# Motorized ankle exerciser for home loan

## Who needs it and why
Clinics and rental firms lend exercisers to patients whose ankles have stiffened after surgery or long rest. They own the machines, clean them between patients and pay for repairs. The machine bends the ankle while the patient stays passive.

## What it must do
- Move a left ankle at least 25° toes up and 30° toes down.
- Run at about 5°/s at full speed, with slower settings.
- Drive the foot with 20 N·m, and never more than 25 N·m.
- Work for a patient on a chair and for one lying down. The shin's lean can be changed by at least 10°.
- Let the patient set mode, limits and speed, and stop the machine, without bending down.

## Loads and duty
- 15 kg of leg resting on the heel.
- 40 N·m from a leg leaning back on its support, and 25 N·m from a shin pulling forward.
- Half-hour sessions, several a day.
- Indoors, with sweat and disinfectant wipes.

## Limits
- At most 220 mm wide, without loose leads.
- Sole at most 105 mm above the floor when the foot is level.
- At most 7.5 kg complete.
- Room for a calf 95 mm wide, 250 mm above the sole.

## Power and safety
- 230 V household supply; the machine itself runs on 12 V and takes at most 48 W.
- Finger gaps to ISO 13854 (25 mm) where moving parts close.
- The patient can get the leg out without power.

## Service
- Everything that touches the leg comes off with one common hand tool.
- The electronics can be changed without dismantling the moving frame.

## Business
- 2,000 machines a year.
- A middle-priced product: cost matters, but so do repairs over years of lending.

---

## What the leg asks of the frame

The drive must give 20 to 25 N·m. A leg leaning back with 40 N·m, taken 156 mm above the ankle, presses with 256 N. A shin pulling forward with 25 N·m at the same height gives 160 N. The heel carries 150 N.

The machine has to swing the foot, change between chair and bed, and change the shin's lean. I put all three movements on one cross axis, with four channels nested inside each other: base, housing, shin cradle and foot tray. Their outside widths are 148, 140, 132 and 124 mm. The tray leaves 120 mm inside for a foot shell about 102 mm wide.

## Where the drive and the ankle go

| Choice | Taken | Alternative | Why it loses |
|---|---|---|---|
| Drive | Push rod, upright behind the heel | Push rod under the toes | With the sole at its 105 mm limit and the tray 15° down, 27 mm remain under the toe; the actuator's tube is 33 mm |
| | | Gearmotor on the axis | It drives one side of the tray, and a through shaft would cross the heel |
| Ankle hinge | In the brace, 44 mm from the frame's axis | On the frame's axis | The hinge screws reach 56.7 mm from the middle; the pivot pins' heads begin at 55.5 mm |
| Chair to bed | By hand, two locked positions | Second actuator | Another 0.9 kg takes the machine from 6.8 to 7.7 kg, over its limit, for a change made once a session |

The offset hinge has a price. The calf shell must slide 47 mm along the cradle during a full stroke. Two lugs reach through a slot in the cradle's back and carry rollers, which run between that back and a guide. The shin is held fore and aft but can slide.

The axis stands 146 mm above the floor. With the toes down, the tray's toe reaches 121 mm below it and keeps 146 − 121 = 25 mm to the floor, room for a finger. An axis at 134 mm would leave 13 mm.

## Torque at the foot

The actuator pushes on a 75 mm lever behind the heel. Its effective arm runs from 61 mm, toes up, to 75 mm.

- **Force:** the driver's current limit holds the rod to 333 N. That gives 333 × 0.061 = 20.3 N·m to 333 × 0.075 = 25 N·m at the tray.
- **At the ankle itself:** near 30° toes up the tray turns 0.82° for each degree of ankle, so only 20.3 × 0.82 = 17 N·m arrive.
- **Holding:** 25 N·m from the foot puts 25 / 0.061 = 410 N on the rod, under its 500 N rating. The screw locks itself, so there is no brake.
- **Speed:** 6 mm/s gives 4.6 to 5.6°/s at the tray. Near toes up the ankle would reach 5.64 / 0.82 = 6.9°/s, so the controller slows the rod there to 5 / 6.9 = 72%.
- **Bearings:** the rod's 410 N, 25 / 0.165 = 152 N at the ball of the foot and 150 N on the heel add up to 712 N. Each 20 × 3 mm bush takes half, 356 N, or 6 MPa.

End switches in the actuator end the stroke. Behind them, a 6 mm pin in each tray side meets a step in the cradle at 31° toes up.

## Holding chair, bed and shin positions

The housing has two positions 60° apart and the cradle two that are 10° apart; 16° would leave only about 21° toes down with the cradle forward. Wing screws with 4 mm points enter holes in the next channel.

The calf's 256 N act up to 213 mm above the axis, which makes 54.5 N·m. At the housing's 47 mm radius each of two points takes 54.5 / (2 × 0.047) = 580 N, or 73 MPa on 4 × 2 mm of sheet. The cradle's points, at 76 mm, take 359 N each.

With the screws out, the housing must not drop on the user. Disc springs press cork washers against the base with about 600 N a side. At a friction of 0.3 and a mean radius of 17 mm they hold 2 × 600 × 0.017 × 0.3 = 6 N·m, and 5.2 N·m once 0.15 mm of set leaves 510 N, against an estimated 3.5 N·m of overhang. The pivot screws clamp steel to steel, so their torque does not alter this friction.

A switch senses the cradle. Set forward, the tray comes 10° nearer to it, so the controller ends the toes-up stroke 10° sooner.

## A brace for a swollen, tender leg

The calf shell is upright at the ankle. From 80 mm above the hinge each side leans out by 7°. Inside the liner this gives 80 + 2 × 98 × tan 7° = 104 mm at 250 mm above the sole. The shell is open in front and closes with two hook-tape straps. Two more straps hold the foot, over pads and a flap.

The insole is 241 × 85 mm and shaped for a left foot.

## Pieces at 2,000 a year

This volume pays for moulds where a shape must fit the leg. For the frame, cut and folded sheet avoids press tools.

| Pieces | Material | Process | What it asks of the shape |
|---|---|---|---|
| Base | Steel DC01, 2.5 mm | Laser, fold, stud weld, powder coat | Cheeks and floor from one blank |
| Housing, cradle, tray | Steel DC01, 2 mm | Laser, fold, weld, powder coat | Bush seats finished after welding |
| Back cover | Steel DC01, 1.5 mm | Laser, powder coat | Flat |
| Levers, ears, cross bars, calf guide | Mild steel S235, 3 mm | Laser; guide folded | A step on each lever finds the tray's heel for welding |
| Pivot and link pins | Steel 11SMnPb30 | Turned, zinc plated | Steps from one bar; flats milled on the pivots |
| Calf and foot shells, vent blocks, controller case | ABS | Injection moulded | 1° draft on the shells, 2° on the case; the shells' cross holes drilled |
| Uprights, buckles | Acetal | Injection moulded | Strap bars open to a two-plate mould |
| Calf and foot liners | Faced foam, looped behind | Pressed warm | Draft as the shells |
| Insole; strap pads | Foam | Die cut; laser cut | Flat blanks |
| Straps, flap | Fabric | Hot-cut | Sealed edges |
| Strap loops | Stainless 301 | Wire bending | Ends butt under the webbing |
| Dials; scale | Stainless 304; aluminium 5052 | Laser cut and engraved | Flat |
| Friction washers | Cork | Die cut | Ring |
| Keypad | Silicone | Pressed | One web with six keys |
| Circuit boards | FR4 | Etched and placed | Keyed plugs |

Bought in: actuator, adapter, stop button, connectors, bushes, rollers, springs, rubber feet, hook tape and fasteners.

## Wires that stay off the ankle

Mains voltage ends at a double-insulated desk adapter. The 12 V lead enters the housing's side through a grommet and is clipped inside. Actuator, board and cradle switch all sit on the housing, so no wire crosses the ankle. The hand controller plugs into the other side. Its stop button lies in series with the motor driver's supply.

## Building and repairing it

1. Weld, finish and coat the frame parts; press in bushes and nuts.
2. Fit actuator and electronics to the housing, and lock it in the base.
3. Bring in the tray and pin the rod to its levers, then slide in the cradle.
4. Slip in the disc springs, push the pivot pins out from inside and tighten their screws; then fit the cradle's guide bolts and lock screws.
5. Lower the brace's rollers into the open top of the track and screw the sole to the tray.
6. Thread the foot harness through the tray's slots.

With the foot straps open, the brace comes out after two screws. The control board comes out with the back cover, after four. Both sets take a 2.5 mm hex key. Hook tape holds the liners, so a worn one pulls out of its shell; a glued one would have to be peeled out. The foot's liner also has two screws, for the same key.

## Check against the brief

| Target | Verdict |
|---|---|
| 25° up, 30° down | Met with the cradle back: 30° and 38°. **Missed** with it forward: about 28° down, as 10° of the tray's 43° are lost. On the chair the whole housing must lean 3° further back, as the cradle has only about 2 mm to the actuator behind it, with the heel levers turned to keep the tray's place: 43 + 3 − 10 = 36° of tray, and 30° down takes 35°. Toes up then drops to about 26°; the levers' shape and the angle scale are to be worked out for it |
| About 5°/s | Met: 4.6 to 5.6°/s at the tray; near toes up the controller slows the rod to 72%, which holds the ankle to 5°/s |
| 20 N·m, never above 25 | 20.3 to 25 at the tray by calculation, which leaves no room for the current limit's tolerance: this is to be worked out, the limit lowered by it where the arm is longest, and the result tested. **Missed** at the ankle toward toes up, where it falls to 17 at 30°. The current limit must follow the stroke, with 20 / (0.82 × 0.061) = 400 N there; how a fault in it is kept below 25 N·m is to be worked out |
| Chair and bed; shin lean 10° | Met: two positions; 10° |
| Controls within reach | Met: wired hand controller on a 1.5 m lead, with six keys for mode, limits and slower speeds, and a stop button |
| 15 kg on the heel | Bushes at 6 MPa; whole brace to be tested |
| 40 and 25 N·m from the leg | To be tested. The cradle at its slot's end and the calf shell between its lugs are the weak spots; the lowest estimates have them yield near 130 N, half the load. Both must first be made thicker there, to carry 256 N with a margin; sizes to be worked out |
| 220 mm wide | Met: 196 mm over lock screw and controller plug |
| Sole at 105 mm | Met: 103.5 mm |
| 7.5 kg | Met as drawn: about 6.8 kg. That leaves 0.7 kg for the finger cover and the thicker cradle and calf shell, whose mass is to be worked out |
| 95 mm calf | Met: 104 mm |
| 12 V, 48 W | Met: about 14 W, from 0.94 A at 12 V for the motor and 0.4 A at 5 V for the electronics; about 15 W with 400 N on the rod |
| 25 mm finger gaps | **Missed**: 6 mm between lever eyes and actuator nose, toes down (180 − 11 − 163); about 18 mm between rod and heel cup. A flexible cover must keep fingers out of both gaps; its shape is to be worked out, and that its folds are not caught there is to be tested. Met under the tray's toe: 25 mm |
| Leg out without power | Hook tapes open by hand; to be tested with patients |
| Half-hour sessions, several a day | Actuator heating and wear to be tested |
| Sweat and wipes | Not shown: the frame is powder coated, and liners and shin straps come off for washing, but what disinfectant does to the ABS and the glued cork is to be tested |
| One tool; electronics apart | Met for the brace, its liners, the foot harness, which unthreads by hand, and both circuit boards; reach to the cradle switch's nuts to be tested |
| Middle price | Not costed |

Two limits of size stay open: feet much longer than the insole reach out over the tray, and a badly swollen ankle will not pass the 78 mm between the liner's sides. The buyer must say which foot lengths and ankle widths to fit, and shells and liners must then follow.

Open points, not yet in the model that follows:

- **Holding up release:** finger cover, thicker cradle and calf shell, torque limit, the housing's lean on the chair.
- **Waiting for the buyer:** foot lengths and ankle widths, which the shells and liners must follow.

design.py (build123d, millimetres) builds the pieces and their assembly, and ends with product, the parts list, where each made piece names the folder of its shop programs. Its other words: bodies: what moves as one, the first standing still; joins: how the copies of a body hold; joints: a tree, each at 0 in the pose drawn; after: joints that move first; holds_by: the pair that keeps a setting, or hand, or load; flexible: thin and springy; stops: copies that meet at the end of a range; loops: pins that close a linkage; followers: pushed along until they touch; cables: drawn only; order: each copy with the way it comes from, and how far; show: about six seconds of the product at work; comes_out: pulls right out; along: threaded on before the wire is fixed; beside: lies by the product; in_place: wound, tied or threaded where it sits; carries: the load of its use; yearly: how many are made in a year; spec: the ratings, loads, sizes and flows of such a product; turn: leaves its place by turning; drives: what moves each axis; tools: tool points with their payload. Part 1 of 4:

FILE: design.py
"""Motorized ankle exerciser: four nested steel channels on one cross axis, a push-rod actuator and a padded, hinged brace."""

import functools
import math

from build123d import *


# An outline is a list of circles (x, y, r) that it runs round anticlockwise: r > 0 convex, r < 0 concave, r = 0 a corner.
# The four channels have their origin on the ankle axis, Y across, and Z up or along the shin.

AXIS_HEIGHT = 146  # toes down, a finger's 25 (ISO 13854) stay under the tray's toe
HOUSING_LEAN, CRADLE_LEAN, CALF_LEAN, TRAY_DROP = 25, 28, 23, 10
TOES_DOWN, TOES_UP, TOES_STOP = 38, 30, 31  # the ankle itself, foot shell against calf shell: at the actuator's end switches, and at the cradle's end stop
POSTURE_RANGE = 60  # sitting to lying
POSTURE_STOP = -0.3  # just past sitting, so that the wing screws' points draw the housing off its stop
CRADLE_RANGE = 10  # set forward, the shin stands more upright and the end stop cuts the stroke short

# Sheet: half widths over the outside
SHEET, BASE_SHEET, LEVER_SHEET = 2, 2.5, 3
BASE_Y, HOUSING_Y, CRADLE_Y, TRAY_Y = 74, 70, 66, 62  # a bush's flange or a disc spring lies between each two
BEND_TANGENT = 2 * SHEET  # inside radius one thickness

# Base
FOOT_HEIGHT, FOOT_D, FOOT_HOLE = 4, 16, 6.5
BASE_FLOOR, BASE_REAR, BASE_FRONT = FOOT_HEIGHT - AXIS_HEIGHT, -124, 144
BASE_CHEEK = [(BASE_REAR, BASE_FLOOR + 2 * BASE_SHEET, 0), (BASE_FRONT, BASE_FLOOR + 2 * BASE_SHEET, 0), (BASE_FRONT - 28, -110, 28), (86, -15, -58),
              (0, 0, 29), (8, -22, 52), (-98, -50, -28), (BASE_REAR + 28, -112, 28)]
BASE_SLOTS = [((-27, -101), (-12, -51), 8), ((-4, -101), (7, -63), 7), ((44, -100), (46, -91), 7), ((69, -99), (85, -103), 5)]
BASE_STAR = (22, -87, 13.5, 100)  # centre, radius, direction of a point
FEET = [(x, y) for x in (BASE_REAR + 14, BASE_FRONT - 14) for y in (-54, 54)]
BUFFER_X, BUFFER_D, BUFFER_HEIGHT = -64, 20, 30  # carries the housing when it lies
SIT_PIN_R, SIT_PIN_ANGLE = 41, 284  # a pin inside each cheek meets a lug of the housing when it sits
SIT_PIN_D, SIT_PIN_LENGTH, SIT_PIN_FLANGE, SIT_PIN_FLANGE_T = 6, 6, 7.5, 0.8  # ISO 13918 UT

# Housing
HOUSING_BACK, HOUSING_TOP, HOUSING_LID, HOUSING_BOSS = -114, 222, -68, 32
HOUSING_FOLD = 48  # the back ends here, a finger's 25 (ISO 13854) clear of rod and heel levers over the whole stroke
HOUSING_BELLY = (-22, 68, 90)
HOUSING_SIDE = [(0, 0, HOUSING_BOSS), (-3, 70, -30), (HOUSING_LID, 182, 35), (HOUSING_LID, 217, 0), (HOUSING_LID, HOUSING_TOP, 0),
                (HOUSING_BACK + BEND_TANGENT + 4, HOUSING_TOP - 4, 4), (HOUSING_BACK + BEND_TANGENT, HOUSING_FOLD, 0), HOUSING_BELLY]
SIT_LUG_R, SIT_LUG_SPAN = 46, 14  # the lug's tip, and the degrees that it takes up
CORNER_RELIEF, CORNER_GAP = 3, 0.4
GROMMET_AT, GROMMET_HOLE = (-80, 162), 25
OUTLET_AT, OUTLET_HOLE = (-99, 134), 12.2  # the hand controller's GX12 socket on the far side
REST_Z, REST_D, REST_TIP, REST_HEIGHT, REST_PLATE, REST_STUD = 205, 25, 16, 50, 2, 12  # a foot on the back, on the floor when the housing lies
POSTURE_LOCK_R, POSTURE_LOCK_ANGLE = 47, 211  # in the base
CRADLE_LOCK_R, GUIDE_BOLT_R, CRADLE_LOCK_ANGLE = 76, 92, 123  # in the housing
INDEX_HOLE, GUIDE_SLOT, SLEEVE_D, SLEEVE_LENGTH = 4.2, 8.6, 8, 6
HATCH_Z, HATCH_SIZE, COVER_SIZE, COVER_SHEET, COVER_SCREWS = 123, (100, 90), (130, 110), 1.5, (115, 80)  # in the back

# Cradle
CRADLE_BACK, CRADLE_FROM, CRADLE_TOP, CRADLE_BOSS, EAR_R, EAR_SPAN = -30, 96, 224, 36, 10, 16  # the ear runs on past the slot, to the cradle switch
CRADLE_SLOTS = [((-4, 173), (-5, 206), 4), ((-17, 30), (-17, 65), 5), ((13, 29), (12, 66), 4.5)]
CRADLE_STAR = (2, 106, 10.5, 50)
WINDOW_FROM, WINDOW_TO, WINDOW_Y = 108, 151, 38  # strap window round each bend
END_PIN_R, END_PIN_ANGLE, END_FLOOR_R = 31.5, 259, 27.5  # a pin in each side of the tray meets a step in the cradle's boss
END_PIN_D, END_PIN_HOLE, END_PIN_LENGTH, END_PIN_IN = 6, 6.1, 8, 1  # ISO 2338; its inner end stands proud for the weld
MARK_ANGLE, MARK_DEPTH = -50, 2  # the notch in the far boss at which the scale is read
SCALE_IN, SCALE_OUT, SCALE_SHEET, SCALE_TICK = 35, 43, 0.5, 5  # outside the tray's far side
TICK_WIDTH, TICK_DEPTH = 0.3, 0.3

# Tray
TRAY_FLOOR, TRAY_TOE = -63, 231
TRAY_HEEL = -43  # behind the base's cheek
TRAY_SIDE = [(TRAY_HEEL, TRAY_FLOOR + BEND_TANGENT, 0), (TRAY_TOE, TRAY_FLOOR + BEND_TANGENT, 0), (TRAY_TOE - 17, -56, 17), (33, 8, -10), (0, 0, 22)]
TRAY_SLOTS = [((39, -12.5), (43, -13), 3.5), ((22, -38), (38, -41), 4), ((197, -51), (210, -52), 4)]
TRAY_STAR = (179, -49.5, 7, 80)
STRAP_SLOT_WIDTH, STRAP_SLOT_SPARE, STRAP_SLOT_SLANT = 6.5, 5, 10  # the wire loop of a sewn harness passes through
SOLE_SCREWS = [(15, 0), (165, 0)]

# Pivots
PIVOT_D, JOURNAL_D, PIVOT_PLAY, PIVOT_HEAD, PIVOT_HEAD_T = 16, 20, 0.05, 24, 3
NOSE_D, NOSE_LENGTH, PIVOT_FLATS, FLATS_PLAY = 11, 2.2, 9.8, 0.2  # the pin's nose is keyed in the base cheek, and ends short of the screw's head
BUSH_D, BUSH_FLANGE, JOURNAL_BUSH_D, JOURNAL_FLANGE, BUSH_T = 18, 24, 22, 28, 1
DISC_D, DISC_BORE, DISC_T, DISC_FREE, DISC_FITTED = 31.5, 16.3, 0.8, 1.85, 1.3  # DIN 2093 C 31.5, between the journal's end and the housing
# Each disc presses with 600 N, and with 510 N after 0.15 of set; the two cork washers then hold 6.3 and 5.3 N m, against 3.5 N m of overhang
FRICTION_D, FRICTION_BORE, FRICTION_T = 42, 26, BASE_Y - BASE_SHEET - HOUSING_Y
PIVOT_SEAT = TRAY_Y - SHEET - BUSH_T - 0.5
JOURNAL_LENGTH, SHOULDER_LENGTH = HOUSING_Y - SHEET - DISC_FITTED - PIVOT_SEAT, BASE_Y - BASE_SHEET - PIVOT_SEAT  # from the pin's head
PIVOT_LENGTH = SHOULDER_LENGTH + NOSE_LENGTH

# Drive
ACTUATOR_AT = (-84, 203)  # upper pin, in the housing
LEVER_R, LEVER_ANGLE = 75, 202  # lower pin, in the tray
ACTUATOR_CLOSED, ACTUATOR_STROKE, ACTUATOR_EYE, ACTUATOR_ROD = 180, 75, 6.4, 20
GEARS_FROM, GEARS_TO, GEARS_WIDTH, MOTOR_OFFSET, MOTOR_D, MOTOR_TO, TUBE_D, TUBE_TO = 14, 44, 44, 38, 34, 102, 33, 163
TAIL_CAP = 10
ACTUATOR_FORCE, FORCE_LIMIT = 500, 333  # newtons: its rating, and at the current to which the driver chip limits it
FORK_Y = 12.1  # inner faces of the ears and levers
LEVER_FRONT, LEVER_DEPTH, EYE_R = 42, 14, 11
TRAY_BAR, HOUSING_BAR, CROSS_CORNER, CROSS_GAP = 14, 10, 2, 0.25  # the cross bars that lead the actuator's force into the sides
PIN_D, PIN_HOLE, PIN_LENGTH, PIN_GROOVE, PIN_GROOVE_WIDTH, CLIP_T = 6, 6.3, 36, 5, 0.75, 0.7
PIN_SPAN = 2 * (FORK_Y + LEVER_SHEET) + 1  # between the grooves

# Calf track: the calf shell's lugs reach through a slot in the cradle's back, and their rollers run between that back and the guide behind it
ROLLER_D, ROLLER_WIDTH, ROLLER_BORE, ROLLER_PLAY = 13, 9, 6.2, 0.5
GUIDE_PIN_AT = (CRADLE_BACK - ROLLER_PLAY - ROLLER_D / 2, 170)  # in the cradle
GUIDE_FROM, GUIDE_TO, GUIDE_Y, TRACK_FROM, TRACK_WIDTH = 156, 222, 36, 138, 15  # the slot's flanks run on straight past the lugs' lowest place

# Brace: the calf shell has its origin on the hinge
HINGE_AT = (32, 30)  # in the tray
WALL, DRAFT, ROOT_R, LINER, BINDING_D, BINDING_INSET = 2.5, 1, 0.8, 5, 7, 6
CALF_Y = 47.5  # at the ankle
FLARE_FROM, CALF_FLARE = 80, 7  # above the uprights each side leans out, for a calf of 110; the straps pull the empty cuff narrower, but it is drawn as moulded
CALF_ROWS = [(-20, -49, 29), (5, -49, 29), (30, -49, 29), (55, -49, 29), (FLARE_FROM, -51, 31), (105, -54, 36), (130, -57, 41), (155, -59, 45), (180, -60, 49),
             (205, -60, 52), (230, -58, 54)]  # height, back, corner radius
LINER_TUCK = {-20: 1, 5: 1, 30: 0.3}  # at the ankle the liner draws in, to pass the hinge's posts: 78 stay between its sides
CALF_FRONT = 70
CALF_SHELL = [(-105, 95, 0), (-67, 45, -50), (-8, 27, 9), (15, 23, 5), (140, 62, -120), (-55, 142, 87), (-7, 180, 32), (-105, 173, 0)]  # it reaches back past the lugs' eyes
CALF_LINER = [(-70, 99, 0), (-67, 45, -54), (3, 9, 16), (10, 30, 11), (112, 62, -90), (-62, 146, 100), (2, 188, 30), (-70, 192, 0)]
LINER_SKIRT_SIDE = [(-70, 29, 0), (-48, -4, -30), CALF_LINER[2], (-5, 120, 0), (-70, 120, 0)]  # on the far side the liner runs on down behind the ankle bone
LINER_SKIRT_BACK = [(60, -20, 0), (60, 120, 0), (-15, 120, 0), (-15, 98, 0), (-10, 78, -20), (26, 38, 15), (26, 12, -10), (36, -20, 0)]
PORE_D, PORE_DEPTH, PORE_PITCH, PORE_INSET, PORES_FROM = 2, 1.5, 9, 3.5, (-12, 70)  # the perforated band of the liner's rim
BINDING_OUT = 3  # the piping's middle, beyond the liner's edge
LUG_Y, LUG_T, LUG_R, LUG_HOLE, LUG_BELOW, LUG_ABOVE = 4.6, 3, 5.8, 6.1, 45, 40  # two lugs, which run out toward the shell's rim, hold the rollers' pin
CALF_VENTS, CALF_VENT_D = [(-9, 130), (-7, 150), (-5, 170)], 8  # under the vent blocks
UPRIGHT_T, UPRIGHT_FROM, UPRIGHT_TO, UPRIGHT_REAR, UPRIGHT_EYE_R, UPRIGHT_EYE_T = 6, 18, 72, -7, 15, 3
UPRIGHT_EYE_OUT = UPRIGHT_T - UPRIGHT_EYE_T  # the eye lies flush with the outside, and the foot shell's ear under it
UPRIGHT_SCREWS, RIM = [(2, z) for z in (26, 45, 64)], 2
DIAL_D, DIAL_T = 27, 1
POST_D, POST_HOLE, POST_HEAD, POST_HEAD_T, LONG_POST, LINER_POST, SHORT_POST = 5, 5.2, 9.5, 1.3, 8, 6, 4
BLOCK_AT, BLOCK_TURN, BLOCK_SIZE, BLOCK_HEIGHT, BLOCK_SLOPE = (-7, 151), -4, (30, 78), 6.5, 22  # the blocks pass in front of the cradle's sides
BLOCK_HOLE, BLOCK_PITCH = 3.5, (14.5, 13.25)
BAR_FROM, BAR_TO, BAR_UNDER, BAR_SLOT = 1.5, 7.5, 3, 4  # a strap's bar, from the strap's fold; the hook tape passes too
LOW_STRAP_AT, HIGH_STRAP_AT, HIGH_STRAP_TURN, BUCKLE_SCREW = (15, 47), (32, 174), 13, (-11, -13)
BUCKLE_PEG, PEG_LENGTH = (-12, 6), 2.3  # keeps the buckle from turning on its screw

# Brace: the foot shell is drawn in the tray's frame
HEEL_X, HEEL_Y, HEEL_R, WAIST_X, WAIST_R = 3, 47, 40, 55, 200  # up to the waist the sides run parallel, for the hinge
SOLE_PLAN = [(HEEL_X, HEEL_R - HEEL_Y, HEEL_R), (WAIST_X, -HEEL_Y - WAIST_R, -WAIST_R), (186, -12, 37), (163, -1, 56),
             (WAIST_X, HEEL_Y + WAIST_R, -WAIST_R), (HEEL_X, HEEL_Y - HEEL_R, HEEL_R)]  # a left foot; the insole is 241 x 85
SOLE, SOLE_EDGE_R, SOLE_TOP, SOLE_PAD, INSOLE_T = -55, 8, 55, 5, 5
INSOLE_INSET = BINDING_INSET + BINDING_D / 2
SOLE_RUNNER_Y, SOLE_RUNNER, SOLE_BOSS, INSERT_HOLE, SPRUE_X, SPRUE_PAD = 27, (-10, 185), 10, 5, 90, 4
# Side views, near and far. Round the toes and along the foot's outer edge the piping lies level with the insole, so a larger foot rests on it
SHELL_RIM, LINER_RIM = -51.5, SOLE + WALL + SOLE_PAD
FOOT_SHELL = [[(-60, -70, 0), (240, -70, 0), (240, SHELL_RIM, 0), (x, SHELL_RIM + r, -r), (80, 2, -34), (*HINGE_AT, 13), (-2, 18, -18), (-60, -36, 0)]
              for x, r in ((225, 400), (130, 50))]
FOOT_LINER = [[(-60, -70, 0), (240, -70, 0), (240, LINER_RIM, 0), *rise, (8, -24, 32), (-60, -28, 0)]
              for rise in ([(214, LINER_RIM + 20, -20), (172, -110, 70), (96, 54, -76)], [(120, LINER_RIM + 80, -80)])]
FOOT_PANEL, PANEL_RISE = [(44, -30, 4), (60, -30, 4), (66, 50, 0), (38.5, 50, 0)], 0.6  # the raised field beside the instep strap; its rear edge stands upright to draw
LINER_SCREW = (21, -3)
INSOLE_HOLE, INSOLE_PITCH, INSOLE_VENTED = 3, 8, 150  # the vents are as fine as a steel rule punches

# Straps
WEBBING, FLAP_T, PAD_T, PAD_WIDTH, SHIN_STRAP = 1.5, 2, 4, 44, 34
PAD_SLIT, PAD_CORNER = (8, 3), 4.5
SHIN_FRONT, SHIN_FOLD = 17, 10  # the shin strap's innermost layer, and how far a fold reaches in from its bar
HOOK_T, HOOK_WIDTH, SHIN_HOOK, SHIN_HOOK_Y, FOOT_HOOK = 1, 30, 50, 15, (28, 50)  # hook tape between the layers: its length on the shin, its ends on the arch
LINER_HOOK, LINER_HOOK_AT, SOLE_HOOKS = 40, (2, 104), (60, 120)  # hook tape behind the liners: its length, its place on the calf shell's sides, and along the sole
STITCH_WIDTH, STITCH_DEPTH, STITCH_INSET, PAD_STITCH, FLAP_STITCH, WEAVE_PITCH, WEAVE_WIDTH = 0.8, 0.2, 2.5, 3, 58, 3, 0.5
FOLD_R = 2.25  # to the middle of the webbing
INSTEP_AT, INSTEP_SLOPE = (100, -45), 14  # frame of the flap and the foot straps, in the tray
SHOULDER_Y, SHOULDER_Z, SHOULDER_R = (-17, 12.5), 12, 34  # the flap's arch, near and far, outside
FLAP_TOP, FLAP_LEG, FLAP_END = (-42, 30), (-25, 3), 50
PAD_ENDS = (38, 55)
LOOP_WIRE, LOOP_PITCH, LOOP_ANGLE, LOOP_LEAN, LOOP_R, LOOP_GAP = 3, 17, 42, 30, 6, 0.4
FOOT_STRAPS = {"instep": dict(width=30, at=-40, pad=-37, slot=(65.5, -32)), "forefoot": dict(width=38, at=23, pad=35, slot=(124, -44.5))}
LAYER, SLOT_RUN, STRAP_STANDOFF = WEBBING + 0.05, 1.7, 0.5  # from layer to layer; the straight run through a slot; the gap to the tray's side
SEAM_FROM, SEAM_LAP, BOX_INSET = -5, 60, 4  # under the tray the ends lap by 1.5 widths or more, in line with the pull, and are box-stitched

# Electrics
BOARD_T, BOARD_R, BOARD_HOLE, STANDOFF, STANDOFF_D = 1.6, 2, 3.2, 8, 4.2
BOARD_SIZE, BOARD_HOLES, BOARD_AT = (56, 64), (48, 56), (-18, 121)  # on the cover: across, up
SOCKETS = {"supply": ((-10, 22), 180), "controller": ((18, 12.25), 90), "actuator": ((18, -11), 90), "switch": ((-10, -22), 0)}  # on the board: the pins' middle, turn
SOCKET_PITCH, SOCKET_DEPTH, SOCKET_HEIGHT, PLUG_REACH = 2.5, 9.2, 6.1, 12  # JST XH, side entry
CLIP_AT, CLIP_D, CLIP_REACH, CLIP_BAND, CABLE_D = (-40, 186), 3, 9.5, 1.2, 4  # the clip is a size under the cable, and grips it
CASE_SIZE, CASE_R, CASE_WALL, CASE_DRAFT, TUB_HEIGHT, LID_HEIGHT, LID_TOP = (136, 56), 16, 2.2, 2, 30, 11, 3
CASE_AT, ADAPTER_AT, ADAPTER_SIZE = (-72, 128), (-450, -168), (112, 48, 31)
JACK_AT, JACK_D, JACK_LENGTH, JACK_SLEEVE, BARREL_D, BARREL_PIN, BARREL_LENGTH = (-315, -150), 11, 24, 10, 5.5, 2.5, 9.5  # DC plug 5.5 x 2.5 and its socket, on the floor
INLET_PITCH, INLET_D, INLET_PIN, INLET_DEPTH, CONNECTOR_LENGTH = 8.6, 9, 2.4, 14, 26  # IEC C8
PLUG_AT, PLUG_SIZE, PLUG_PINS, PLUG_SLEEVE, CORD_D = (-430, -222), (35.3, 13.7, 34), (4, 19, 18.6), 18, 5  # CEE 7/16; pins: size, length, pitch
KEY_BOARD_SIZE, KEY_BOARD_X, KEY_BOARD_Z, CASE_SCREWS = (76, 44), -18, -0.5, (66, 32)
KEY_D, KEY_PITCH, KEY_RISE, KEYPAD_SIZE, KEYPAD_T, SWITCH_HEIGHT, KEY_GAP = 10, (17, 18), 2.5, (50, 38), 1.2, 5, 0.4
LAMP_D, LAMP_PITCH, LAMP_HEIGHT = 3, 8.5, 1.5  # four colour lamps show mode, speed and the two set limits
KEYPAD_HEIGHT = LID_HEIGHT - LID_TOP - KEY_BOARD_Z - BOARD_T
STOP_X, STOP_HOLE, STOP_RISE, STOP_TRAVEL, STOP_DEPTH, STOP_TABS = 44, 16.2, 27, 4, 28, 13.3
CASE_LIP, CASE_LIP_HEIGHT, CASE_LIP_PLAY = 1, 1.5, 0.25
CASE_BOSS, CASE_POST, CASE_SEAT, CASE_CABLE_D, CASE_SLEEVE_D = 6, 9, 2, 5, 8
LID_SPRUE_AT, LID_SPRUE = (26, 14), 2.2
COIL_AT, COIL_R, COIL_TURNS = (-225, 215), 55, 3  # the rest of the controller's 1.5 m lead, on the floor
SWITCH_ALONG, SWITCH_TILT = 55, 12  # where the cradle switch's lever meets the cradle's rear edge
KEY_SOCKETS = {"lead": ((-27.5, 0), -90), "stop": ((27.5, 0), 90)}  # under the key board


def polar(r, angle):
    return r * math.cos(math.radians(angle)), r * math.sin(math.radians(angle))


def leaning(angle, x=0, z=0):
    """A frame at (x, z) that is turned backward about Y."""
    return Location((x, 0, z), (0, -angle, 0))


def spot(frame, x, z, y=0):
    return (frame * Location((x, y, z))).position


def flat(frame, point):
    """A point's x and z in that frame."""
    local = (frame.inverse() * Location(point)).position
    return local.X, local.Z


def tray_angle(toes_up):
    """Tray against cradle when the ankle is bent so far: the brace's hinge lies off the axis, and its calf shell runs on the track."""
    pin = Vector(*HINGE_AT) + Vector(*CALF_PIN).rotate(Axis.Z, -toes_up)
    return math.degrees(math.acos(GUIDE_PIN_AT[0] / pin.length) - math.atan2(pin.Y, pin.X))


BASE = leaning(0, 0, AXIS_HEIGHT)
HOUSING, CRADLE, TRAY = (BASE * leaning(angle) for angle in (HOUSING_LEAN, CRADLE_LEAN, -TRAY_DROP))
CALF = TRAY * leaning(TRAY_DROP + CALF_LEAN, *HINGE_AT)
INSTEP = TRAY * leaning(-INSTEP_SLOPE, *INSTEP_AT)
LEVER_EYE = polar(LEVER_R, LEVER_ANGLE)
UPPER_PIN, LOWER_PIN, GUIDE_PIN = spot(HOUSING, *ACTUATOR_AT), spot(TRAY, *LEVER_EYE), spot(CRADLE, *GUIDE_PIN_AT)
ROD_WAY, ROD_OUT = (LOWER_PIN - UPPER_PIN).normalized(), (LOWER_PIN - UPPER_PIN).length - ACTUATOR_CLOSED
ACTUATOR = Plane(UPPER_PIN, x_dir=Vector(0, 1, 0).cross(ROD_WAY), z_dir=ROD_WAY).location
EAR_ANGLE = CRADLE_LOCK_ANGLE + HOUSING_LEAN - CRADLE_LEAN  # lock and guide bolt, in the cradle
CALF_PIN = flat(CALF, GUIDE_PIN)
SQUARE = CRADLE_LEAN + TRAY_DROP  # the tray square to the cradle
ANKLE_RANGE = [math.floor(SQUARE + tray_angle(toes_up)) for toes_up in (-TOES_DOWN, TOES_UP)]
END_STOP = tray_angle(TOES_STOP)
SLOPE = math.tan(math.radians(DRAFT))
NEAR, FAR = -1, 1
SIDES = (NEAR, FAR)
UP = (Align.CENTER, Align.CENTER, Align.MIN)
DOWN = (Align.CENTER, Align.CENTER, Align.MAX)

# Standard parts
CLEARANCE = {4: 4.5, 6: 6.4, 8: 8.4}
BUTTON_HEAD = {4: (7.6, 2.2, 2.5), 6: (10.5, 3.3, 4), 8: (14, 4.4, 5)}  # ISO 7380: head, height, key
CLINCH = {4: (7.9, 5.4, 2), 6: (11, 8.7, 4)}  # body, shank, height
CLINCH_SHANK = 0.9
LOCK_NUT = {2: (4, 1.6, 2.2), 4: (7, 3.2, 5), 6: (10, 5.2, 7)}  # ISO 10511: flats, hexagon's height, height
NYLON_T, STOP_PANEL = 1.6, 2
GX_THREAD, GX_BORE, GX_FRONT, GX_BACK, GX_CUPS, GX_FLANGE, GX_NUT, GX_T, GX_CIRCLE, GX_PIN = 12, 9.6, 9.5, 6.5, 3.5, 15, 14, 2, 5.4, 0.8  # GX12-7
GX_RING, GX_RING_FROM, GX_RING_TO, GX_BODY, GX_PLUG_END = 15, 4.5, 13, 13, 35
MICRO_SIZE, MICRO_BELOW, MICRO_PITCH, MICRO_HOLE, MICRO_TABS, MICRO_TAB = (19.8, 10.2, 6.4), 2.9, 9.5, 2.35, (-8, 0.8, 8), (0.5, 6.4, 3.2)  # subminiature microswitch
MICRO_HINGE, MICRO_LEVER, MICRO_FREE, MICRO_PRESSED, MICRO_DOWN = (-8.6, 7.6), (16, 0.3, 3.6), 12.5, 3.5, 2  # its lever, and the lever's slopes
STUD_D, STUD_LENGTH = 2, 12
WING_D, WING_PITCH, WING_LENGTH, WING_SPAN, WING_HEIGHT, WING_BOSS, WING_TURN = 6, 1, 12, 27, 13.5, 4.5, 33  # American form
DOG_D, DOG_LENGTH = 4, 3  # its point, as ISO 4028: this enters the index hole, and holds the setting
SHIM_BORE, SHIM_D, SHIM_T = 6.1, 12, 1  # DIN 988: the head tightens on it as the thread's end reaches the plate, and can't spread the sides
WING_SEAT = CLINCH[WING_D][2] + SHIM_T


# Sketches

def heading(a, b):
    """Direction of the common tangent from circle a to circle b."""
    return math.atan2(b[1] - a[1], b[0] - a[0]) - math.asin(max(-1, min(1, (b[2] - a[2]) / math.dist(a[:2], b[:2]))))


def touch(circle, way, right=0):
    x, y, r = circle
    return Vector(x + (r + right) * math.sin(way), y - (r + right) * math.cos(way))


def run(circles, closed, right=0):
    """Lines and arcs of a path round the circles, offset to its right."""
    pairs = list(zip(circles, circles[1:] + circles[:closed]))
    ways, edges = [heading(a, b) for a, b in pairs], []
    for k, ((a, b), way) in enumerate(zip(pairs, ways)):
        if a[2] + right * closed and (k or closed):
            turn = -((ways[k - 1] - way) % math.tau) if a[2] < 0 else (way - ways[k - 1]) % math.tau
            if 1e-6 < abs(turn) < math.tau - 1e-6:
                edges.append(Edge.make_three_point_arc(*(touch(a, way - f * turn, right) for f in (1, 0.5, 0))))
        if (touch(a, way, right) - touch(b, way, right)).length > 1e-4:
            edges.append(Edge.make_line(touch(a, way, right), touch(b, way, right)))
    return edges


def upward(face):
    return face if face.normal_at().Z > 0 else -face


def outline(circles, inset=0):
    return upward(Face(Wire(run(circles, True, -inset))))


def ribbon(circles, thickness):
    """Section of a strip whose middle runs round the circles."""
    one, other = (run(circles, False, side * thickness / 2) for side in SIDES)
    return upward(Face(Wire([*one, *other, Edge.make_line(one[0] @ 0, other[0] @ 0), Edge.make_line(one[-1] @ 1, other[-1] @ 1)])))


def star(x, y, radius, turn):
    points = [polar(radius * (0.52 if k % 2 else 1), turn + 36 * k) for k in range(10)]
    with BuildSketch() as sketch:
        Polygon(*[(x + a, y + b) for a, b in points], align=None)
        fillet(sketch.vertices(), 0.8)
    return sketch.sketch


def slots(table):
    with BuildSketch() as sketch:
        for a, b, width in table:
            SlotCenterPoint(((a[0] + b[0]) / 2, (a[1] + b[1]) / 2), b, width)
    return sketch.sketch


def trough(half, sheet):
    """Section of a channel's floor and its two bends, with the underside on y = 0."""
    with BuildSketch() as sketch:
        with Locations((0, 5 * sheet)):
            RectangleRounded(2 * half, 10 * sheet, 2 * sheet)
            RectangleRounded(2 * (half - sheet), 8 * sheet, sheet, mode=Mode.SUBTRACT)
        Rectangle(2 * half, 4 * sheet, mode=Mode.INTERSECT)
    return sketch.sketch


def behind(x):
    """The plane of a back wall at x: across, up the shin, and forward."""
    return Plane.YZ.offset(x)


def along_shin(x, z):
    """The plane for a trough whose underside lies at x and which runs up from z."""
    return Plane((x, 0, z), x_dir=(0, -1, 0), z_dir=(0, 0, 1))


# Frame

def pivot_nose(play):
    with BuildSketch() as nose:
        Circle((NOSE_D + play) / 2)
        Rectangle(2 * NOSE_D, PIVOT_FLATS + play, mode=Mode.INTERSECT)
    return nose.sketch


def make_base():
    """The pivot screws clamp the cheeks to the pins' shoulders. The stop pins are stud-welded through a template that sits in the pivot hole."""
    with BuildPart() as base:
        with BuildSketch(Plane.XZ.offset(BASE_Y - BASE_SHEET)):
            add(outline(BASE_CHEEK))
            add([slots(BASE_SLOTS), star(*BASE_STAR)], mode=Mode.SUBTRACT)
            add(pivot_nose(FLATS_PLAY), mode=Mode.SUBTRACT)
            with Locations(polar(POSTURE_LOCK_R, POSTURE_LOCK_ANGLE)):
                Circle(CLINCH[WING_D][1] / 2, mode=Mode.SUBTRACT)
        extrude(amount=BASE_SHEET)
        mirror(about=Plane.XZ)
        with BuildSketch(Plane.YZ.offset(BASE_REAR)):
            with Locations((0, BASE_FLOOR)):
                add(trough(BASE_Y, BASE_SHEET))
        extrude(amount=BASE_FRONT - BASE_REAR)
        with BuildSketch(Plane.XY.offset(BASE_FLOOR)):
            with Locations(*FEET, (BUFFER_X, 0)):
                Circle(FOOT_HOLE / 2)
        extrude(amount=BASE_SHEET, mode=Mode.SUBTRACT)
    return base.part


def board_holes():
    return [(x * BOARD_HOLES[0] / 2, y * BOARD_HOLES[1] / 2) for x in SIDES for y in SIDES]


def cover_screws():
    return [(x * COVER_SCREWS[0] / 2, HATCH_Z + y * COVER_SCREWS[1] / 2) for x in SIDES for y in SIDES]


def posture_holes():
    """Sitting, where the housing's weight takes up the play and lays the hole's flank on the screw's point, and lying."""
    play = math.degrees((INDEX_HOLE - DOG_D) / 2 / POSTURE_LOCK_R)
    return [polar(POSTURE_LOCK_R, POSTURE_LOCK_ANGLE - HOUSING_LEAN - lean) for lean in (-play, POSTURE_RANGE)]


def switch_place():
    """In the housing's far side: the cradle's rear edge holds the switch's lever down while the cradle is set back."""
    boss = (0, 0, END_FLOOR_R)
    way = heading((*polar(GUIDE_BOLT_R, CRADLE_LOCK_ANGLE + EAR_SPAN), EAR_R), boss)
    tip = Location(touch(boss, way), math.degrees(way)) * Location((-SWITCH_ALONG, 0), SWITCH_TILT)
    return tip * (Location(MICRO_HINGE, MICRO_PRESSED) * Location((MICRO_LEVER[0], MICRO_LEVER[1] / 2))).inverse()


def switch_studs():
    return [tuple((switch_place() * Location((side * MICRO_PITCH / 2, 0))).position)[:2] for side in SIDES]


def sitting_lug():
    """The side is cut back for the way of the base's stop pin, which beds in a lug at the way's end: 200 N on the lid give 540 N a side."""
    bed, way, corner, back = SIT_PIN_D / 2 + 0.2, SIT_PIN_D / 2 + 1, 1.5, 5
    lying, sitting = (SIT_PIN_ANGLE - HOUSING_LEAN - lean for lean in (POSTURE_RANGE, POSTURE_STOP))

    def beyond(r, length, radius):
        return *polar(r, sitting + math.degrees(length / r)), radius

    boss = (0, 0, HOUSING_BOSS)
    edge = heading(HOUSING_BELLY, boss)
    mouth = touch(boss, edge, -2 * corner) - Vector(math.cos(edge), math.sin(edge)) * (SIT_PIN_R - corner)
    return [(mouth.X, mouth.Y, 2 * corner), (*polar(SIT_PIN_R - 1, lying), -way - 1), boss, beyond(SIT_PIN_R, SIT_PIN_D / 2 - bed, -bed),
            beyond(SIT_LUG_R - corner, SIT_PIN_D / 2 + corner, corner), (*polar(SIT_LUG_R - back, sitting + SIT_LUG_SPAN), back),
            (*polar(HOUSING_BOSS + back + 0.5, sitting + 2.3 * SIT_LUG_SPAN), -back)]


def make_housing():
    middle, bend = HOUSING_BACK + SHEET / 2, BEND_TANGENT - SHEET / 2
    lid_from = HOUSING_TOP - BEND_TANGENT - CORNER_RELIEF
    back = [(HOUSING_LID, HOUSING_TOP - SHEET / 2, 0), (middle + bend, HOUSING_TOP - BEND_TANGENT, bend), (middle, HOUSING_FOLD, 0)]
    with BuildPart() as housing:
        with BuildSketch(Plane.XZ.offset(HOUSING_Y - SHEET)):
            add(outline(HOUSING_SIDE + sitting_lug()))
            Circle(BUSH_D / 2, mode=Mode.SUBTRACT)
            with Locations(*posture_holes()):
                Circle(INDEX_HOLE / 2, mode=Mode.SUBTRACT)
            with Locations(polar(CRADLE_LOCK_R, CRADLE_LOCK_ANGLE)):
                Circle(CLINCH[WING_D][1] / 2, mode=Mode.SUBTRACT)
            with Locations(polar(GUIDE_BOLT_R, CRADLE_LOCK_ANGLE)):
                Circle(CLEARANCE[6] / 2, mode=Mode.SUBTRACT)
        extrude(amount=SHEET)
        mirror(about=Plane.XZ)
        with BuildSketch(along_shin(HOUSING_BACK, HOUSING_FOLD)):
            add(trough(HOUSING_Y, SHEET))
        extrude(amount=lid_from - HOUSING_FOLD)
        with BuildSketch(Plane.XZ):  # lid and back
            add(ribbon(back, SHEET))
        extrude(amount=HOUSING_Y - BEND_TANGENT, both=True)
        with BuildSketch(Plane.XY.offset(HOUSING_TOP)):  # beyond its bend the lid closes up to the sides
            with Locations((HOUSING_LID, 0)):
                Rectangle(HOUSING_LID - HOUSING_BACK - BEND_TANGENT - CORNER_RELIEF, 2 * (HOUSING_Y - SHEET - CORNER_GAP), align=(Align.MAX, Align.CENTER))
        extrude(amount=-SHEET)
        with BuildSketch(Plane.XZ):
            with Locations(GROMMET_AT):
                Circle(GROMMET_HOLE / 2)
        extrude(amount=HOUSING_Y, mode=Mode.SUBTRACT)
        with BuildSketch(Plane.XZ):
            with Locations(OUTLET_AT):
                Circle(OUTLET_HOLE / 2)
            with Locations(*switch_studs()):
                Circle(STUD_D / 2)
        extrude(amount=-HOUSING_Y, mode=Mode.SUBTRACT)
        with BuildSketch(behind(HOUSING_BACK)):
            with Locations((0, HATCH_Z)):
                RectangleRounded(*HATCH_SIZE, 6)
            with Locations(*cover_screws()):
                Circle(CLINCH[4][1] / 2)
            with Locations((CLIP_AT[0] - CLIP_REACH, CLIP_AT[1])):
                Circle(CLEARANCE[4] / 2)
            with Locations((0, REST_Z)):
                Circle(CLEARANCE[6] / 2)
        extrude(amount=SHEET, mode=Mode.SUBTRACT)
    return housing.part


def make_back_cover():
    """Closes the hatch and carries the control board, which comes out with it."""
    with BuildPart() as cover:
        with BuildSketch():
            with Locations((0, HATCH_Z)):
                RectangleRounded(*COVER_SIZE, 6)
            with Locations(*cover_screws()):
                Circle(CLEARANCE[4] / 2, mode=Mode.SUBTRACT)
            with Locations(BOARD_AT), Locations(*board_holes()):
                Circle(STANDOFF_D / 2, mode=Mode.SUBTRACT)
        extrude(amount=COVER_SHEET)
    return cover.part


def cradle_holes():
    return [polar(CRADLE_LOCK_R, EAR_ANGLE + turn) for turn in (0, CRADLE_RANGE)]


def end_step():
    """The boss is cut back for the way of the tray's end pin, which beds in the step at the way's end."""
    bed, corner = END_PIN_D / 2 + 0.2, 1
    return [(0, 0, END_FLOOR_R), *[(*polar(r, END_PIN_ANGLE + END_STOP + math.degrees(beyond / r)), radius)
                                   for r, beyond, radius in ((END_PIN_R, END_PIN_D / 2 - bed, -bed), (CRADLE_BOSS - corner, END_PIN_D / 2, corner))]]


def make_cradle():
    edge = CRADLE_BACK + BEND_TANGENT
    side = [*end_step(), (0, 0, CRADLE_BOSS), (130, 62, -100), (-90, 140, 119), (-20, 186, 38), (edge, CRADLE_TOP, 0), (edge, CRADLE_FROM - CORNER_RELIEF, 0),
            *[(*polar(GUIDE_BOLT_R, EAR_ANGLE + turn), EAR_R) for turn in (0, EAR_SPAN)]]  # the ear behind the housing's side
    window = [(edge - 1, WINDOW_FROM, 0), (edge, WINDOW_FROM + 6, 6), (edge + 5, WINDOW_TO - 8, 8), (edge - 1, WINDOW_TO, 0)]
    with BuildPart() as cradle:
        with BuildSketch(Plane.XZ.offset(CRADLE_Y - SHEET)):
            add(outline(side))
            add([slots(CRADLE_SLOTS), star(*CRADLE_STAR), outline(window)], mode=Mode.SUBTRACT)
            Circle(JOURNAL_BUSH_D / 2, mode=Mode.SUBTRACT)
            with Locations(*cradle_holes()):
                Circle(INDEX_HOLE / 2, mode=Mode.SUBTRACT)
            with BuildLine(mode=Mode.PRIVATE):
                travel = CenterArc((0, 0), GUIDE_BOLT_R, EAR_ANGLE, CRADLE_RANGE)
            SlotArc(travel, GUIDE_SLOT, mode=Mode.SUBTRACT)
        extrude(amount=SHEET)
        mirror(about=Plane.XZ)
        with BuildSketch(Plane.XZ):
            with Locations(polar(CRADLE_BOSS, MARK_ANGLE)):
                RegularPolygon(MARK_DEPTH, 3, rotation=MARK_ANGLE + 180)
        extrude(amount=-CRADLE_Y, mode=Mode.SUBTRACT)
        with BuildSketch(along_shin(CRADLE_BACK, CRADLE_FROM)):
            add(trough(CRADLE_Y, SHEET))
        extrude(amount=CRADLE_TOP - CRADLE_FROM)
        with BuildSketch(behind(CRADLE_BACK)):
            with Locations((0, (WINDOW_FROM + WINDOW_TO) / 2)), GridLocations(2 * CRADLE_Y, 0, 2, 1):
                RectangleRounded(2 * (CRADLE_Y - WINDOW_Y), WINDOW_TO - WINDOW_FROM, 6)
            with Locations((0, CRADLE_TOP)):
                SlotOverall(2 * (CRADLE_TOP - TRACK_FROM), TRACK_WIDTH, rotation=90)
        extrude(amount=BEND_TANGENT, mode=Mode.SUBTRACT)
    return cradle.part


def make_tray():
    with BuildPart() as tray:
        with BuildSketch(Plane.XZ.offset(TRAY_Y - SHEET)):
            add(outline(TRAY_SIDE))
            add([slots(TRAY_SLOTS), star(*TRAY_STAR)], mode=Mode.SUBTRACT)
            Circle(JOURNAL_BUSH_D / 2, mode=Mode.SUBTRACT)
            with Locations(polar(END_PIN_R, END_PIN_ANGLE)):
                Circle(END_PIN_HOLE / 2, mode=Mode.SUBTRACT)
            for strap in FOOT_STRAPS.values():
                with Locations(strap["slot"]):
                    SlotCenterToCenter(strap["width"] + STRAP_SLOT_SPARE, STRAP_SLOT_WIDTH, rotation=-STRAP_SLOT_SLANT, mode=Mode.SUBTRACT)
        extrude(amount=SHEET)
        mirror(about=Plane.XZ)
        with BuildSketch(Plane.YZ.offset(TRAY_HEEL)):
            with Locations((0, TRAY_FLOOR)):
                add(trough(TRAY_Y, SHEET))
        extrude(amount=TRAY_TOE - TRAY_HEEL)
        with BuildSketch(Plane.XY.offset(TRAY_FLOOR)):
            with Locations(*SOLE_SCREWS):
                Circle(CLEARANCE[4] / 2)
        extrude(amount=SHEET, mode=Mode.SUBTRACT)
    return tray.part


def make_heel_lever():
    """Welded edge-on under the tray and to both tray bars; its step finds the tray's heel."""
    with BuildPart() as lever:
        with BuildSketch():
            add(outline([(LEVER_FRONT, TRAY_FLOOR, 0), (TRAY_HEEL, TRAY_FLOOR, 0), (TRAY_HEEL, TRAY_FLOOR + LEVER_DEPTH, 0), (*LEVER_EYE, EYE_R),
                         (TRAY_HEEL - 2, TRAY_FLOOR + 8, LEVER_DEPTH + 8), (LEVER_FRONT, TRAY_FLOOR - 10, 0)]))
            with Locations(LEVER_EYE):
                Circle(PIN_HOLE / 2, mode=Mode.SUBTRACT)
        extrude(amount=LEVER_SHEET)
    return lever.part


def make_actuator_ear():
    """A gusset, welded to the housing's back, lid and bar."""
    back, lid, bar = HOUSING_BACK + SHEET, HOUSING_TOP - SHEET, HOUSING_LID - LEVER_SHEET
    with BuildPart() as ear:
        with BuildSketch():
            add(outline([(back, ACTUATOR_AT[1] - 12, 0), (*ACTUATOR_AT, EYE_R), (bar, lid - HOUSING_BAR, 0), (bar, lid, 0),
                         (back + 4, lid, 0), (back, lid - 4, 0)]))
            with Locations(ACTUATOR_AT):
                Circle(PIN_HOLE / 2, mode=Mode.SUBTRACT)
        extrude(amount=LEVER_SHEET)
    return ear.part


def cross_bar(half, height):
    """Stands on edge between the sides of a channel; its corners clear the bends."""
    with BuildPart() as bar:
        with BuildSketch() as plan:
            Rectangle(2 * (half - SHEET - CROSS_GAP), height)
            chamfer(plan.vertices(), CROSS_CORNER)
        extrude(amount=LEVER_SHEET)
    return bar.part


def make_tray_bar():
    return cross_bar(TRAY_Y, TRAY_BAR)


def make_housing_bar():
    return cross_bar(HOUSING_Y, HOUSING_BAR)


def make_calf_guide():
    """Welded behind the cradle's back, where it bridges the slot. The rollers go in at its open top, so the brace lifts out once the sole screws are off."""
    bend, floor, leg = 1.5 * LEVER_SHEET, GUIDE_PIN_AT[0] - ROLLER_D / 2 - LEVER_SHEET / 2, GUIDE_Y - LEVER_SHEET / 2
    with BuildPart() as guide:
        with BuildSketch(Plane.XY.offset(GUIDE_FROM)):
            add(ribbon([(CRADLE_BACK, leg, 0), (floor + bend, leg - bend, bend), (floor + bend, bend - leg, bend), (CRADLE_BACK, -leg, 0)], LEVER_SHEET))
        extrude(amount=GUIDE_TO - GUIDE_FROM)
    return guide.part


def scale_ticks():
    """Direction, seen from the far side, and length of each tick. They are spaced to read the ankle's own angle, at either setting of the cradle."""
    return [(tray_angle(toes_up) - MARK_ANGLE, 3 if toes_up % (2 * SCALE_TICK) else 4.5 if toes_up else 6)
            for toes_up in range(-TOES_DOWN, TOES_UP + 1) if toes_up % SCALE_TICK == 0]


def make_angle_scale():
    (first, _), *_, (last, _) = scale_ticks()
    with BuildPart() as strip:
        with BuildSketch():
            with BuildLine(mode=Mode.PRIVATE):
                arc = CenterArc((0, 0), (SCALE_IN + SCALE_OUT) / 2, first, last - first)
            SlotArc(arc, SCALE_OUT - SCALE_IN)
        extrude(amount=SCALE_SHEET)
        with BuildSketch(Plane.XY.offset(SCALE_SHEET)):
            for angle, length in scale_ticks():
                with Locations(polar(SCALE_IN + 1 + length / 2, angle)):
                    Rectangle(length, TICK_WIDTH, rotation=angle)
        extrude(amount=-TICK_DEPTH, mode=Mode.SUBTRACT)
    return strip.part


def pivot_steps():
    """Diameter, length from the head and chamfer of journal, housing's seat and nose."""
    return [(JOURNAL_D - PIVOT_PLAY, JOURNAL_LENGTH, 0.5), (PIVOT_D - PIVOT_PLAY, SHOULDER_LENGTH, 0.5), (NOSE_D, PIVOT_LENGTH, 0.3)]


def make_pivot_pin():
    """Tray and cradle turn on the journal, the housing on the step beyond it. The screw, at 10 N m, clamps the cheek to the steel shoulder,
    so the pin's lengths alone set the disc spring."""
    with BuildPart() as pin:
        Cylinder(PIVOT_HEAD / 2, PIVOT_HEAD_T, align=DOWN)
        chamfer(pin.edges().group_by(Axis.Z)[0], 0.5)
        for d, length, lead_in in pivot_steps():
            Cylinder(d / 2, length, align=UP)
            chamfer(pin.edges().group_by(Axis.Z)[-1], lead_in)
        with Locations(*[(0, side * (PIVOT_FLATS + NOSE_D) / 2, PIVOT_LENGTH) for side in SIDES]):
            Box(NOSE_D, NOSE_D, NOSE_LENGTH, align=DOWN, mode=Mode.SUBTRACT)
        Cylinder(4, 4 * PIVOT_LENGTH, mode=Mode.SUBTRACT)  # M8
    return pin.part


def make_friction_washer():
    """Glued on the housing; the base cheek rubs on it."""
    return make_ring(FRICTION_BORE, FRICTION_D, FRICTION_T)


def make_link_pin():
    """Grooved for DIN 6799 clips, size 5."""
    with BuildPart() as pin:
        Cylinder(PIN_D / 2, PIN_LENGTH)
        chamfer(pin.edges().filter_by(GeomType.CIRCLE), 0.5)
        with Locations(*[(0, 0, side * (PIN_SPAN + PIN_GROOVE_WIDTH) / 2) for side in SIDES]):
            Cylinder(PIN_D, PIN_GROOVE_WIDTH, mode=Mode.SUBTRACT)
            Cylinder(PIN_GROOVE / 2, PIN_GROOVE_WIDTH)
    return pin.part


# Brace

def flare(height):
    return CALF_FLARE if height > FLARE_FROM else 0


@functools.cache
def calf_body(depth, tucked=False):
    """The calf's shape, so deep inside the shell's outer face: a bulging back and flat, drafted sides, upright at the ankle and flared above it."""
    with BuildPart() as body:
        for rows in ([row for row in CALF_ROWS if row[0] <= FLARE_FROM], [row for row in CALF_ROWS if row[0] >= FLARE_FROM]):
            for height, back, radius in rows:
                inset = depth + tucked * LINER_TUCK.get(height, 0)
                centre, half = back + radius, CALF_Y + (height - FLARE_FROM) * math.tan(math.radians(flare(height)))
                y = half + centre * SLOPE - radius * math.hypot(1, SLOPE)
                tip = half + CALF_FRONT * SLOPE - inset * math.hypot(1, SLOPE)
                with BuildSketch(Plane.XY.offset(height)):
                    add(outline([(centre, y, radius - inset), (centre, -y, radius - inset), (CALF_FRONT, -tip, 0), (CALF_FRONT, tip, 0)]))
            loft()
    return body.part


@functools.cache
def foot_body(inset, floor):
    """The foot's shape, so far inside the shell's outer face, from the height of its floor."""
    with BuildPart() as body:
        with BuildSketch(Plane.XY.offset(SOLE_TOP)):
            add(outline(SOLE_PLAN, inset - (SOLE_TOP - SOLE) * SLOPE))
        extrude(amount=floor - SOLE_TOP, taper=DRAFT)
        fillet(body.faces().sort_by(Axis.Z)[0].edges(), max(SOLE_EDGE_R - inset, 1))
    return body.part


def across(near, far=None, inset=0):
    """An outline in side view, drawn out through the whole brace; or two, each through its half."""
    with BuildPart() as window:
        for side, circles in zip(SIDES, (near, far or near)):
            with BuildSketch(Plane.XZ):
                add(outline(circles, inset))
            extrude(amount=-side * 2 * CALF_Y)
    return window.part

def roots(part, height):
    """The inside corners that lie at that height."""
    return [edge for edge in part.edges().filter_by(Plane.XY).filter_by_position(Axis.Z, height - 0.01, height + 0.01) if edge.is_interior]


def wall(side, x=0, z=0, out=0, turn=0):
    """A frame on the calf shell's drafted side, Z outward."""
    face = Plane((0, side * CALF_Y, 0), x_dir=(1, side * SLOPE, 0), z_dir=(-SLOPE, side, 0)).location
    crease, rise = Location((0, -side * FLARE_FROM, 0), (-side * flare(z), 0, 0)), (z - FLARE_FROM) / math.cos(math.radians(flare(z)))
    return face * crease * Location((x, -side * rise, out), (0, 0, -side * turn))


def shell_holes():
    """Frame and size of each hole that is drilled in the calf shell."""
    return [hole for side in SIDES for hole in (
        *[(wall(side, *at), POST_HOLE) for at in UPRIGHT_SCREWS], *[(wall(side, *at), CALF_VENT_D) for at in CALF_VENTS],
        *[(on_buckle(side, at), POST_HOLE) for at in (BUCKLE_SCREW, BUCKLE_PEG)])]


def on_buckle(side, at=BUCKLE_SCREW):
    return wall(side, *HIGH_STRAP_AT, turn=HIGH_STRAP_TURN) * Location((at[0], -side * at[1]))


@functools.cache
def calf_lugs():
    root = -45
    with BuildPart() as lugs:
        with BuildSketch(Plane.XZ):
            add(outline([(root, CALF_PIN[1] - LUG_BELOW, 0), (root, CALF_PIN[1] + LUG_ABOVE, 0), (*CALF_PIN, LUG_R)]))
        extrude(amount=LUG_Y + LUG_T, both=True)
        with BuildSketch(Plane.XY):  # draft
            with Locations(*[(root, side * LUG_Y) for side in SIDES]):
                Polygon((0, -LUG_T / 2 - 0.4), (0, LUG_T / 2 + 0.4), (-60, LUG_T / 2 - 0.2), (-60, 0.2 - LUG_T / 2), align=None)
        extrude(amount=CALF_ROWS[-1][0], mode=Mode.INTERSECT)
    return lugs.part


@functools.cache
def calf_moulding():
    with BuildPart() as shell:
        add([calf_body(0), calf_lugs()])
        fillet([edge for edge in shell.edges().filter_by(GeomType.BSPLINE).filter_by_position(Axis.Y, -LUG_Y - LUG_T, LUG_Y + LUG_T) if edge.is_interior], ROOT_R)
        add(calf_body(WALL), mode=Mode.SUBTRACT)
        add(across(CALF_SHELL), mode=Mode.INTERSECT)
    return shell.part


def make_calf_shell():
    with BuildPart() as shell:
        add(calf_moulding())
        for frame, size in shell_holes():
            with Locations(frame):
                Cylinder(size / 2, 4 * WALL, mode=Mode.SUBTRACT)
        with BuildSketch(Plane.XZ):
            with Locations(CALF_PIN):
                Circle(LUG_HOLE / 2)
        extrude(amount=LUG_Y + LUG_T, both=True, mode=Mode.SUBTRACT)
    return shell.part


def calf_liner_field(inset=0):
    with BuildPart() as field:
        with BuildSketch(Plane.YZ):
            add(outline(LINER_SKIRT_BACK, inset))
        extrude(amount=2 * CALF_FRONT, both=True)
        add(across(LINER_SKIRT_SIDE, inset=inset), mode=Mode.INTERSECT)
        add(across(CALF_LINER, inset=inset))
    return field.part


def make_calf_liner():
    rim = outline(CALF_LINER, PORE_INSET).outer_wire()
    pores = [at for at in rim.positions([k * PORE_PITCH / rim.length for k in range(int(rim.length / PORE_PITCH))]) if at.X > PORES_FROM[0] and at.Y > PORES_FROM[1]]
    with BuildPart() as liner:
        add(calf_body(WALL, True))
        add(calf_body(WALL + LINER, True), mode=Mode.SUBTRACT)
        add(calf_liner_field(), mode=Mode.INTERSECT)
        with Locations(*[wall(side, at.X, at.Y, -WALL) for at in pores for side in SIDES]):
            Cylinder(PORE_D / 2, 2 * PORE_DEPTH, mode=Mode.SUBTRACT)
        with Locations(*[wall(side, *LINER_HOOK_AT, -WALL) for side in SIDES]):  # the hook tape presses so far into the foam
            Box(HOOK_WIDTH, LINER_HOOK, 2 * HOOK_T, mode=Mode.SUBTRACT)
    return liner.part


def binding(body, field):
    """Round piping, sewn tight along the edge at which the field trims the body; its ends butt at the back."""
    edges = [edge for face in body.shell().intersect(field).faces() for edge in face.edges()]
    rim = Wire.combine([edge for edge in edges if sum((edge @ 0.5 - other @ 0.5).length < 0.01 for other in edges) == 1], 0.01).sort_by(SortBy.LENGTH)[-1]
    count = round(rim.length / BINDING_D)
    points = [(rim @ (k / count) * 2 + rim @ ((k - 0.7) / count % 1) + rim @ ((k + 0.7) / count % 1)) / 4 for k in range(count)]  # it rounds the corners off
    first = min(range(count), key=lambda k: points[k].X + abs(points[k].Y))
    path, side = Edge.make_spline(points[first:] + points[:first], periodic=True), Vector(1, 0, 0)
    steps = round(1.5 * count)
    with BuildPart() as piping:
        for k in range(steps + 1):
            along = k / steps * (1 - 0.5 / path.length)
            side = (side - path % along * side.dot(path % along)).normalized()
            with BuildSketch(Plane(path @ along, x_dir=side, z_dir=path % along)):
                Circle(BINDING_D / 2)
        loft(clean=False)
    return piping.part


def make_calf_binding():
    return binding(calf_body(BINDING_INSET, True), calf_liner_field(-BINDING_OUT))


def make_foot_binding():
    return binding(foot_body(BINDING_INSET, SOLE), across(*FOOT_LINER, inset=-BINDING_OUT))


def foot_shell_holes():
    return [(HINGE_AT, POST_HOLE + 0.2), (LINER_SCREW, POST_HOLE)]


@functools.cache
def sole_stand():
    """Runners and screw bosses, on which the foot shell stands in the tray."""
    with BuildPart() as stand:
        with BuildSketch(Plane.XY.offset(SOLE + 1)):
            add(slots([((SOLE_RUNNER[0], side * SOLE_RUNNER_Y), (SOLE_RUNNER[1], side * SOLE_RUNNER_Y), 0.8 * WALL) for side in SIDES]))
            with Locations(*SOLE_SCREWS):
                Circle(SOLE_BOSS / 2)
            with Locations((SPRUE_X, 0)):
                Circle(SPRUE_PAD / 2)
        extrude(amount=TRAY_FLOOR + SHEET - SOLE - 1, taper=DRAFT)
    return stand.part


@functools.cache
def foot_moulding():
    with BuildPart() as shell:
        add([foot_body(0, SOLE), sole_stand()])
        fillet(roots(shell, SOLE), ROOT_R)
        add(foot_body(-PANEL_RISE, SOLE) & across(FOOT_PANEL))
        add(foot_body(WALL, SOLE + WALL), mode=Mode.SUBTRACT)
        add(across(*FOOT_SHELL), mode=Mode.INTERSECT)
        with Locations(*[(x, y, SOLE) for x, y in SOLE_SCREWS]):
            Cylinder(INSERT_HOLE / 2, 20, mode=Mode.SUBTRACT)  # heat-set inserts M4
    return shell.part


def make_foot_shell():
    with BuildPart() as shell:
        add(foot_moulding())
        with BuildSketch(Plane.XZ):
            for at, size in foot_shell_holes():
                with Locations(at):
                    Circle(size / 2)
        extrude(amount=2 * CALF_Y, both=True, mode=Mode.SUBTRACT)
    return shell.part


@functools.cache
def foot_liner_moulding():
    with BuildPart() as liner:
        add(foot_body(WALL, SOLE + WALL))
        add(foot_body(WALL + LINER, SOLE + WALL + SOLE_PAD), mode=Mode.SUBTRACT)
        add(across(*FOOT_LINER), mode=Mode.INTERSECT)
    return liner.part


def make_foot_liner():
    with BuildPart() as liner:
        add(foot_liner_moulding())
        with Locations(*[(x, 0, SOLE + WALL) for x in SOLE_HOOKS]):  # hook tape
            Box(HOOK_WIDTH, LINER_HOOK, 2 * HOOK_T, mode=Mode.SUBTRACT)
        with BuildSketch(Plane.XZ):
            with Locations(LINER_SCREW):
                Circle(POST_HOLE / 2)
        extrude(amount=2 * CALF_Y, both=True, mode=Mode.SUBTRACT)
    return liner.part


def make_insole():
    field, rise = outline(SOLE_PLAN, INSOLE_INSET + 5), INSOLE_PITCH * math.sin(math.radians(60))
    holes = [(INSOLE_VENTED + row * rise, (k + row % 2 / 2) * INSOLE_PITCH) for row in range(12) for k in range(-6, 6)]
    with BuildPart() as insole:
        with BuildSketch():
            add(outline(SOLE_PLAN, INSOLE_INSET))
            with Locations(*[at for at in holes if field.is_inside(at)]):
                Circle(INSOLE_HOLE / 2, mode=Mode.SUBTRACT)
        extrude(amount=INSOLE_T)
    return insole.part


def strap_tunnel(x, y):
    with BuildPart() as tunnel:
        with BuildSketch(Plane.XY.offset(BAR_UNDER)):
            with Locations((x + BAR_TO, y)):
                Rectangle(2 * BAR_TO, SHIN_STRAP + 1.8)
        extrude(amount=-BAR_UNDER - 1, taper=-DRAFT)
    return tunnel.part


def strap_way(x, y):
    """Room for a shin strap that folds at x: the slot behind the bar, and the tunnel under it."""
    with BuildPart() as way:
        with BuildSketch(Plane.XY.offset(-1)):
            with Locations((x + BAR_FROM - BAR_SLOT / 2, y)):
                Rectangle(BAR_SLOT, SHIN_STRAP + 2)
        extrude(amount=UPRIGHT_T + 2, taper=-DRAFT)
        add(strap_tunnel(x, y))
    return way.part


@functools.cache
def upright_pocket():
    """Cores the upright out from behind, round the screws' bosses and the strap's way."""
    front = LOW_STRAP_AT[0] + BAR_TO
    with BuildPart() as pocket:
        with BuildSketch():
            with Locations(((UPRIGHT_REAR + front) / 2, (UPRIGHT_FROM + UPRIGHT_TO) / 2)):
                RectangleRounded(front - UPRIGHT_REAR - 2 * RIM, UPRIGHT_TO - UPRIGHT_FROM - 2 * RIM, 2)
            with Locations((LOW_STRAP_AT[0] + BAR_FROM - BAR_SLOT - RIM, LOW_STRAP_AT[1])):
                Rectangle(20, SHIN_STRAP + 2 + 2 * RIM, align=(Align.MIN, Align.CENTER), mode=Mode.SUBTRACT)
            with Locations(*UPRIGHT_SCREWS):
                Circle(POST_HOLE / 2 + RIM, mode=Mode.SUBTRACT)
                Rectangle(20, RIM, align=(Align.MAX, Align.CENTER), mode=Mode.SUBTRACT)
        extrude(amount=UPRIGHT_T - WALL, taper=DRAFT)
    return pocket.part


def upright_eye():
    return outline([(0, 0, UPRIGHT_EYE_R), (14, UPRIGHT_FROM + RIM, 0), (UPRIGHT_REAR + 3, UPRIGHT_FROM + RIM, 0)])
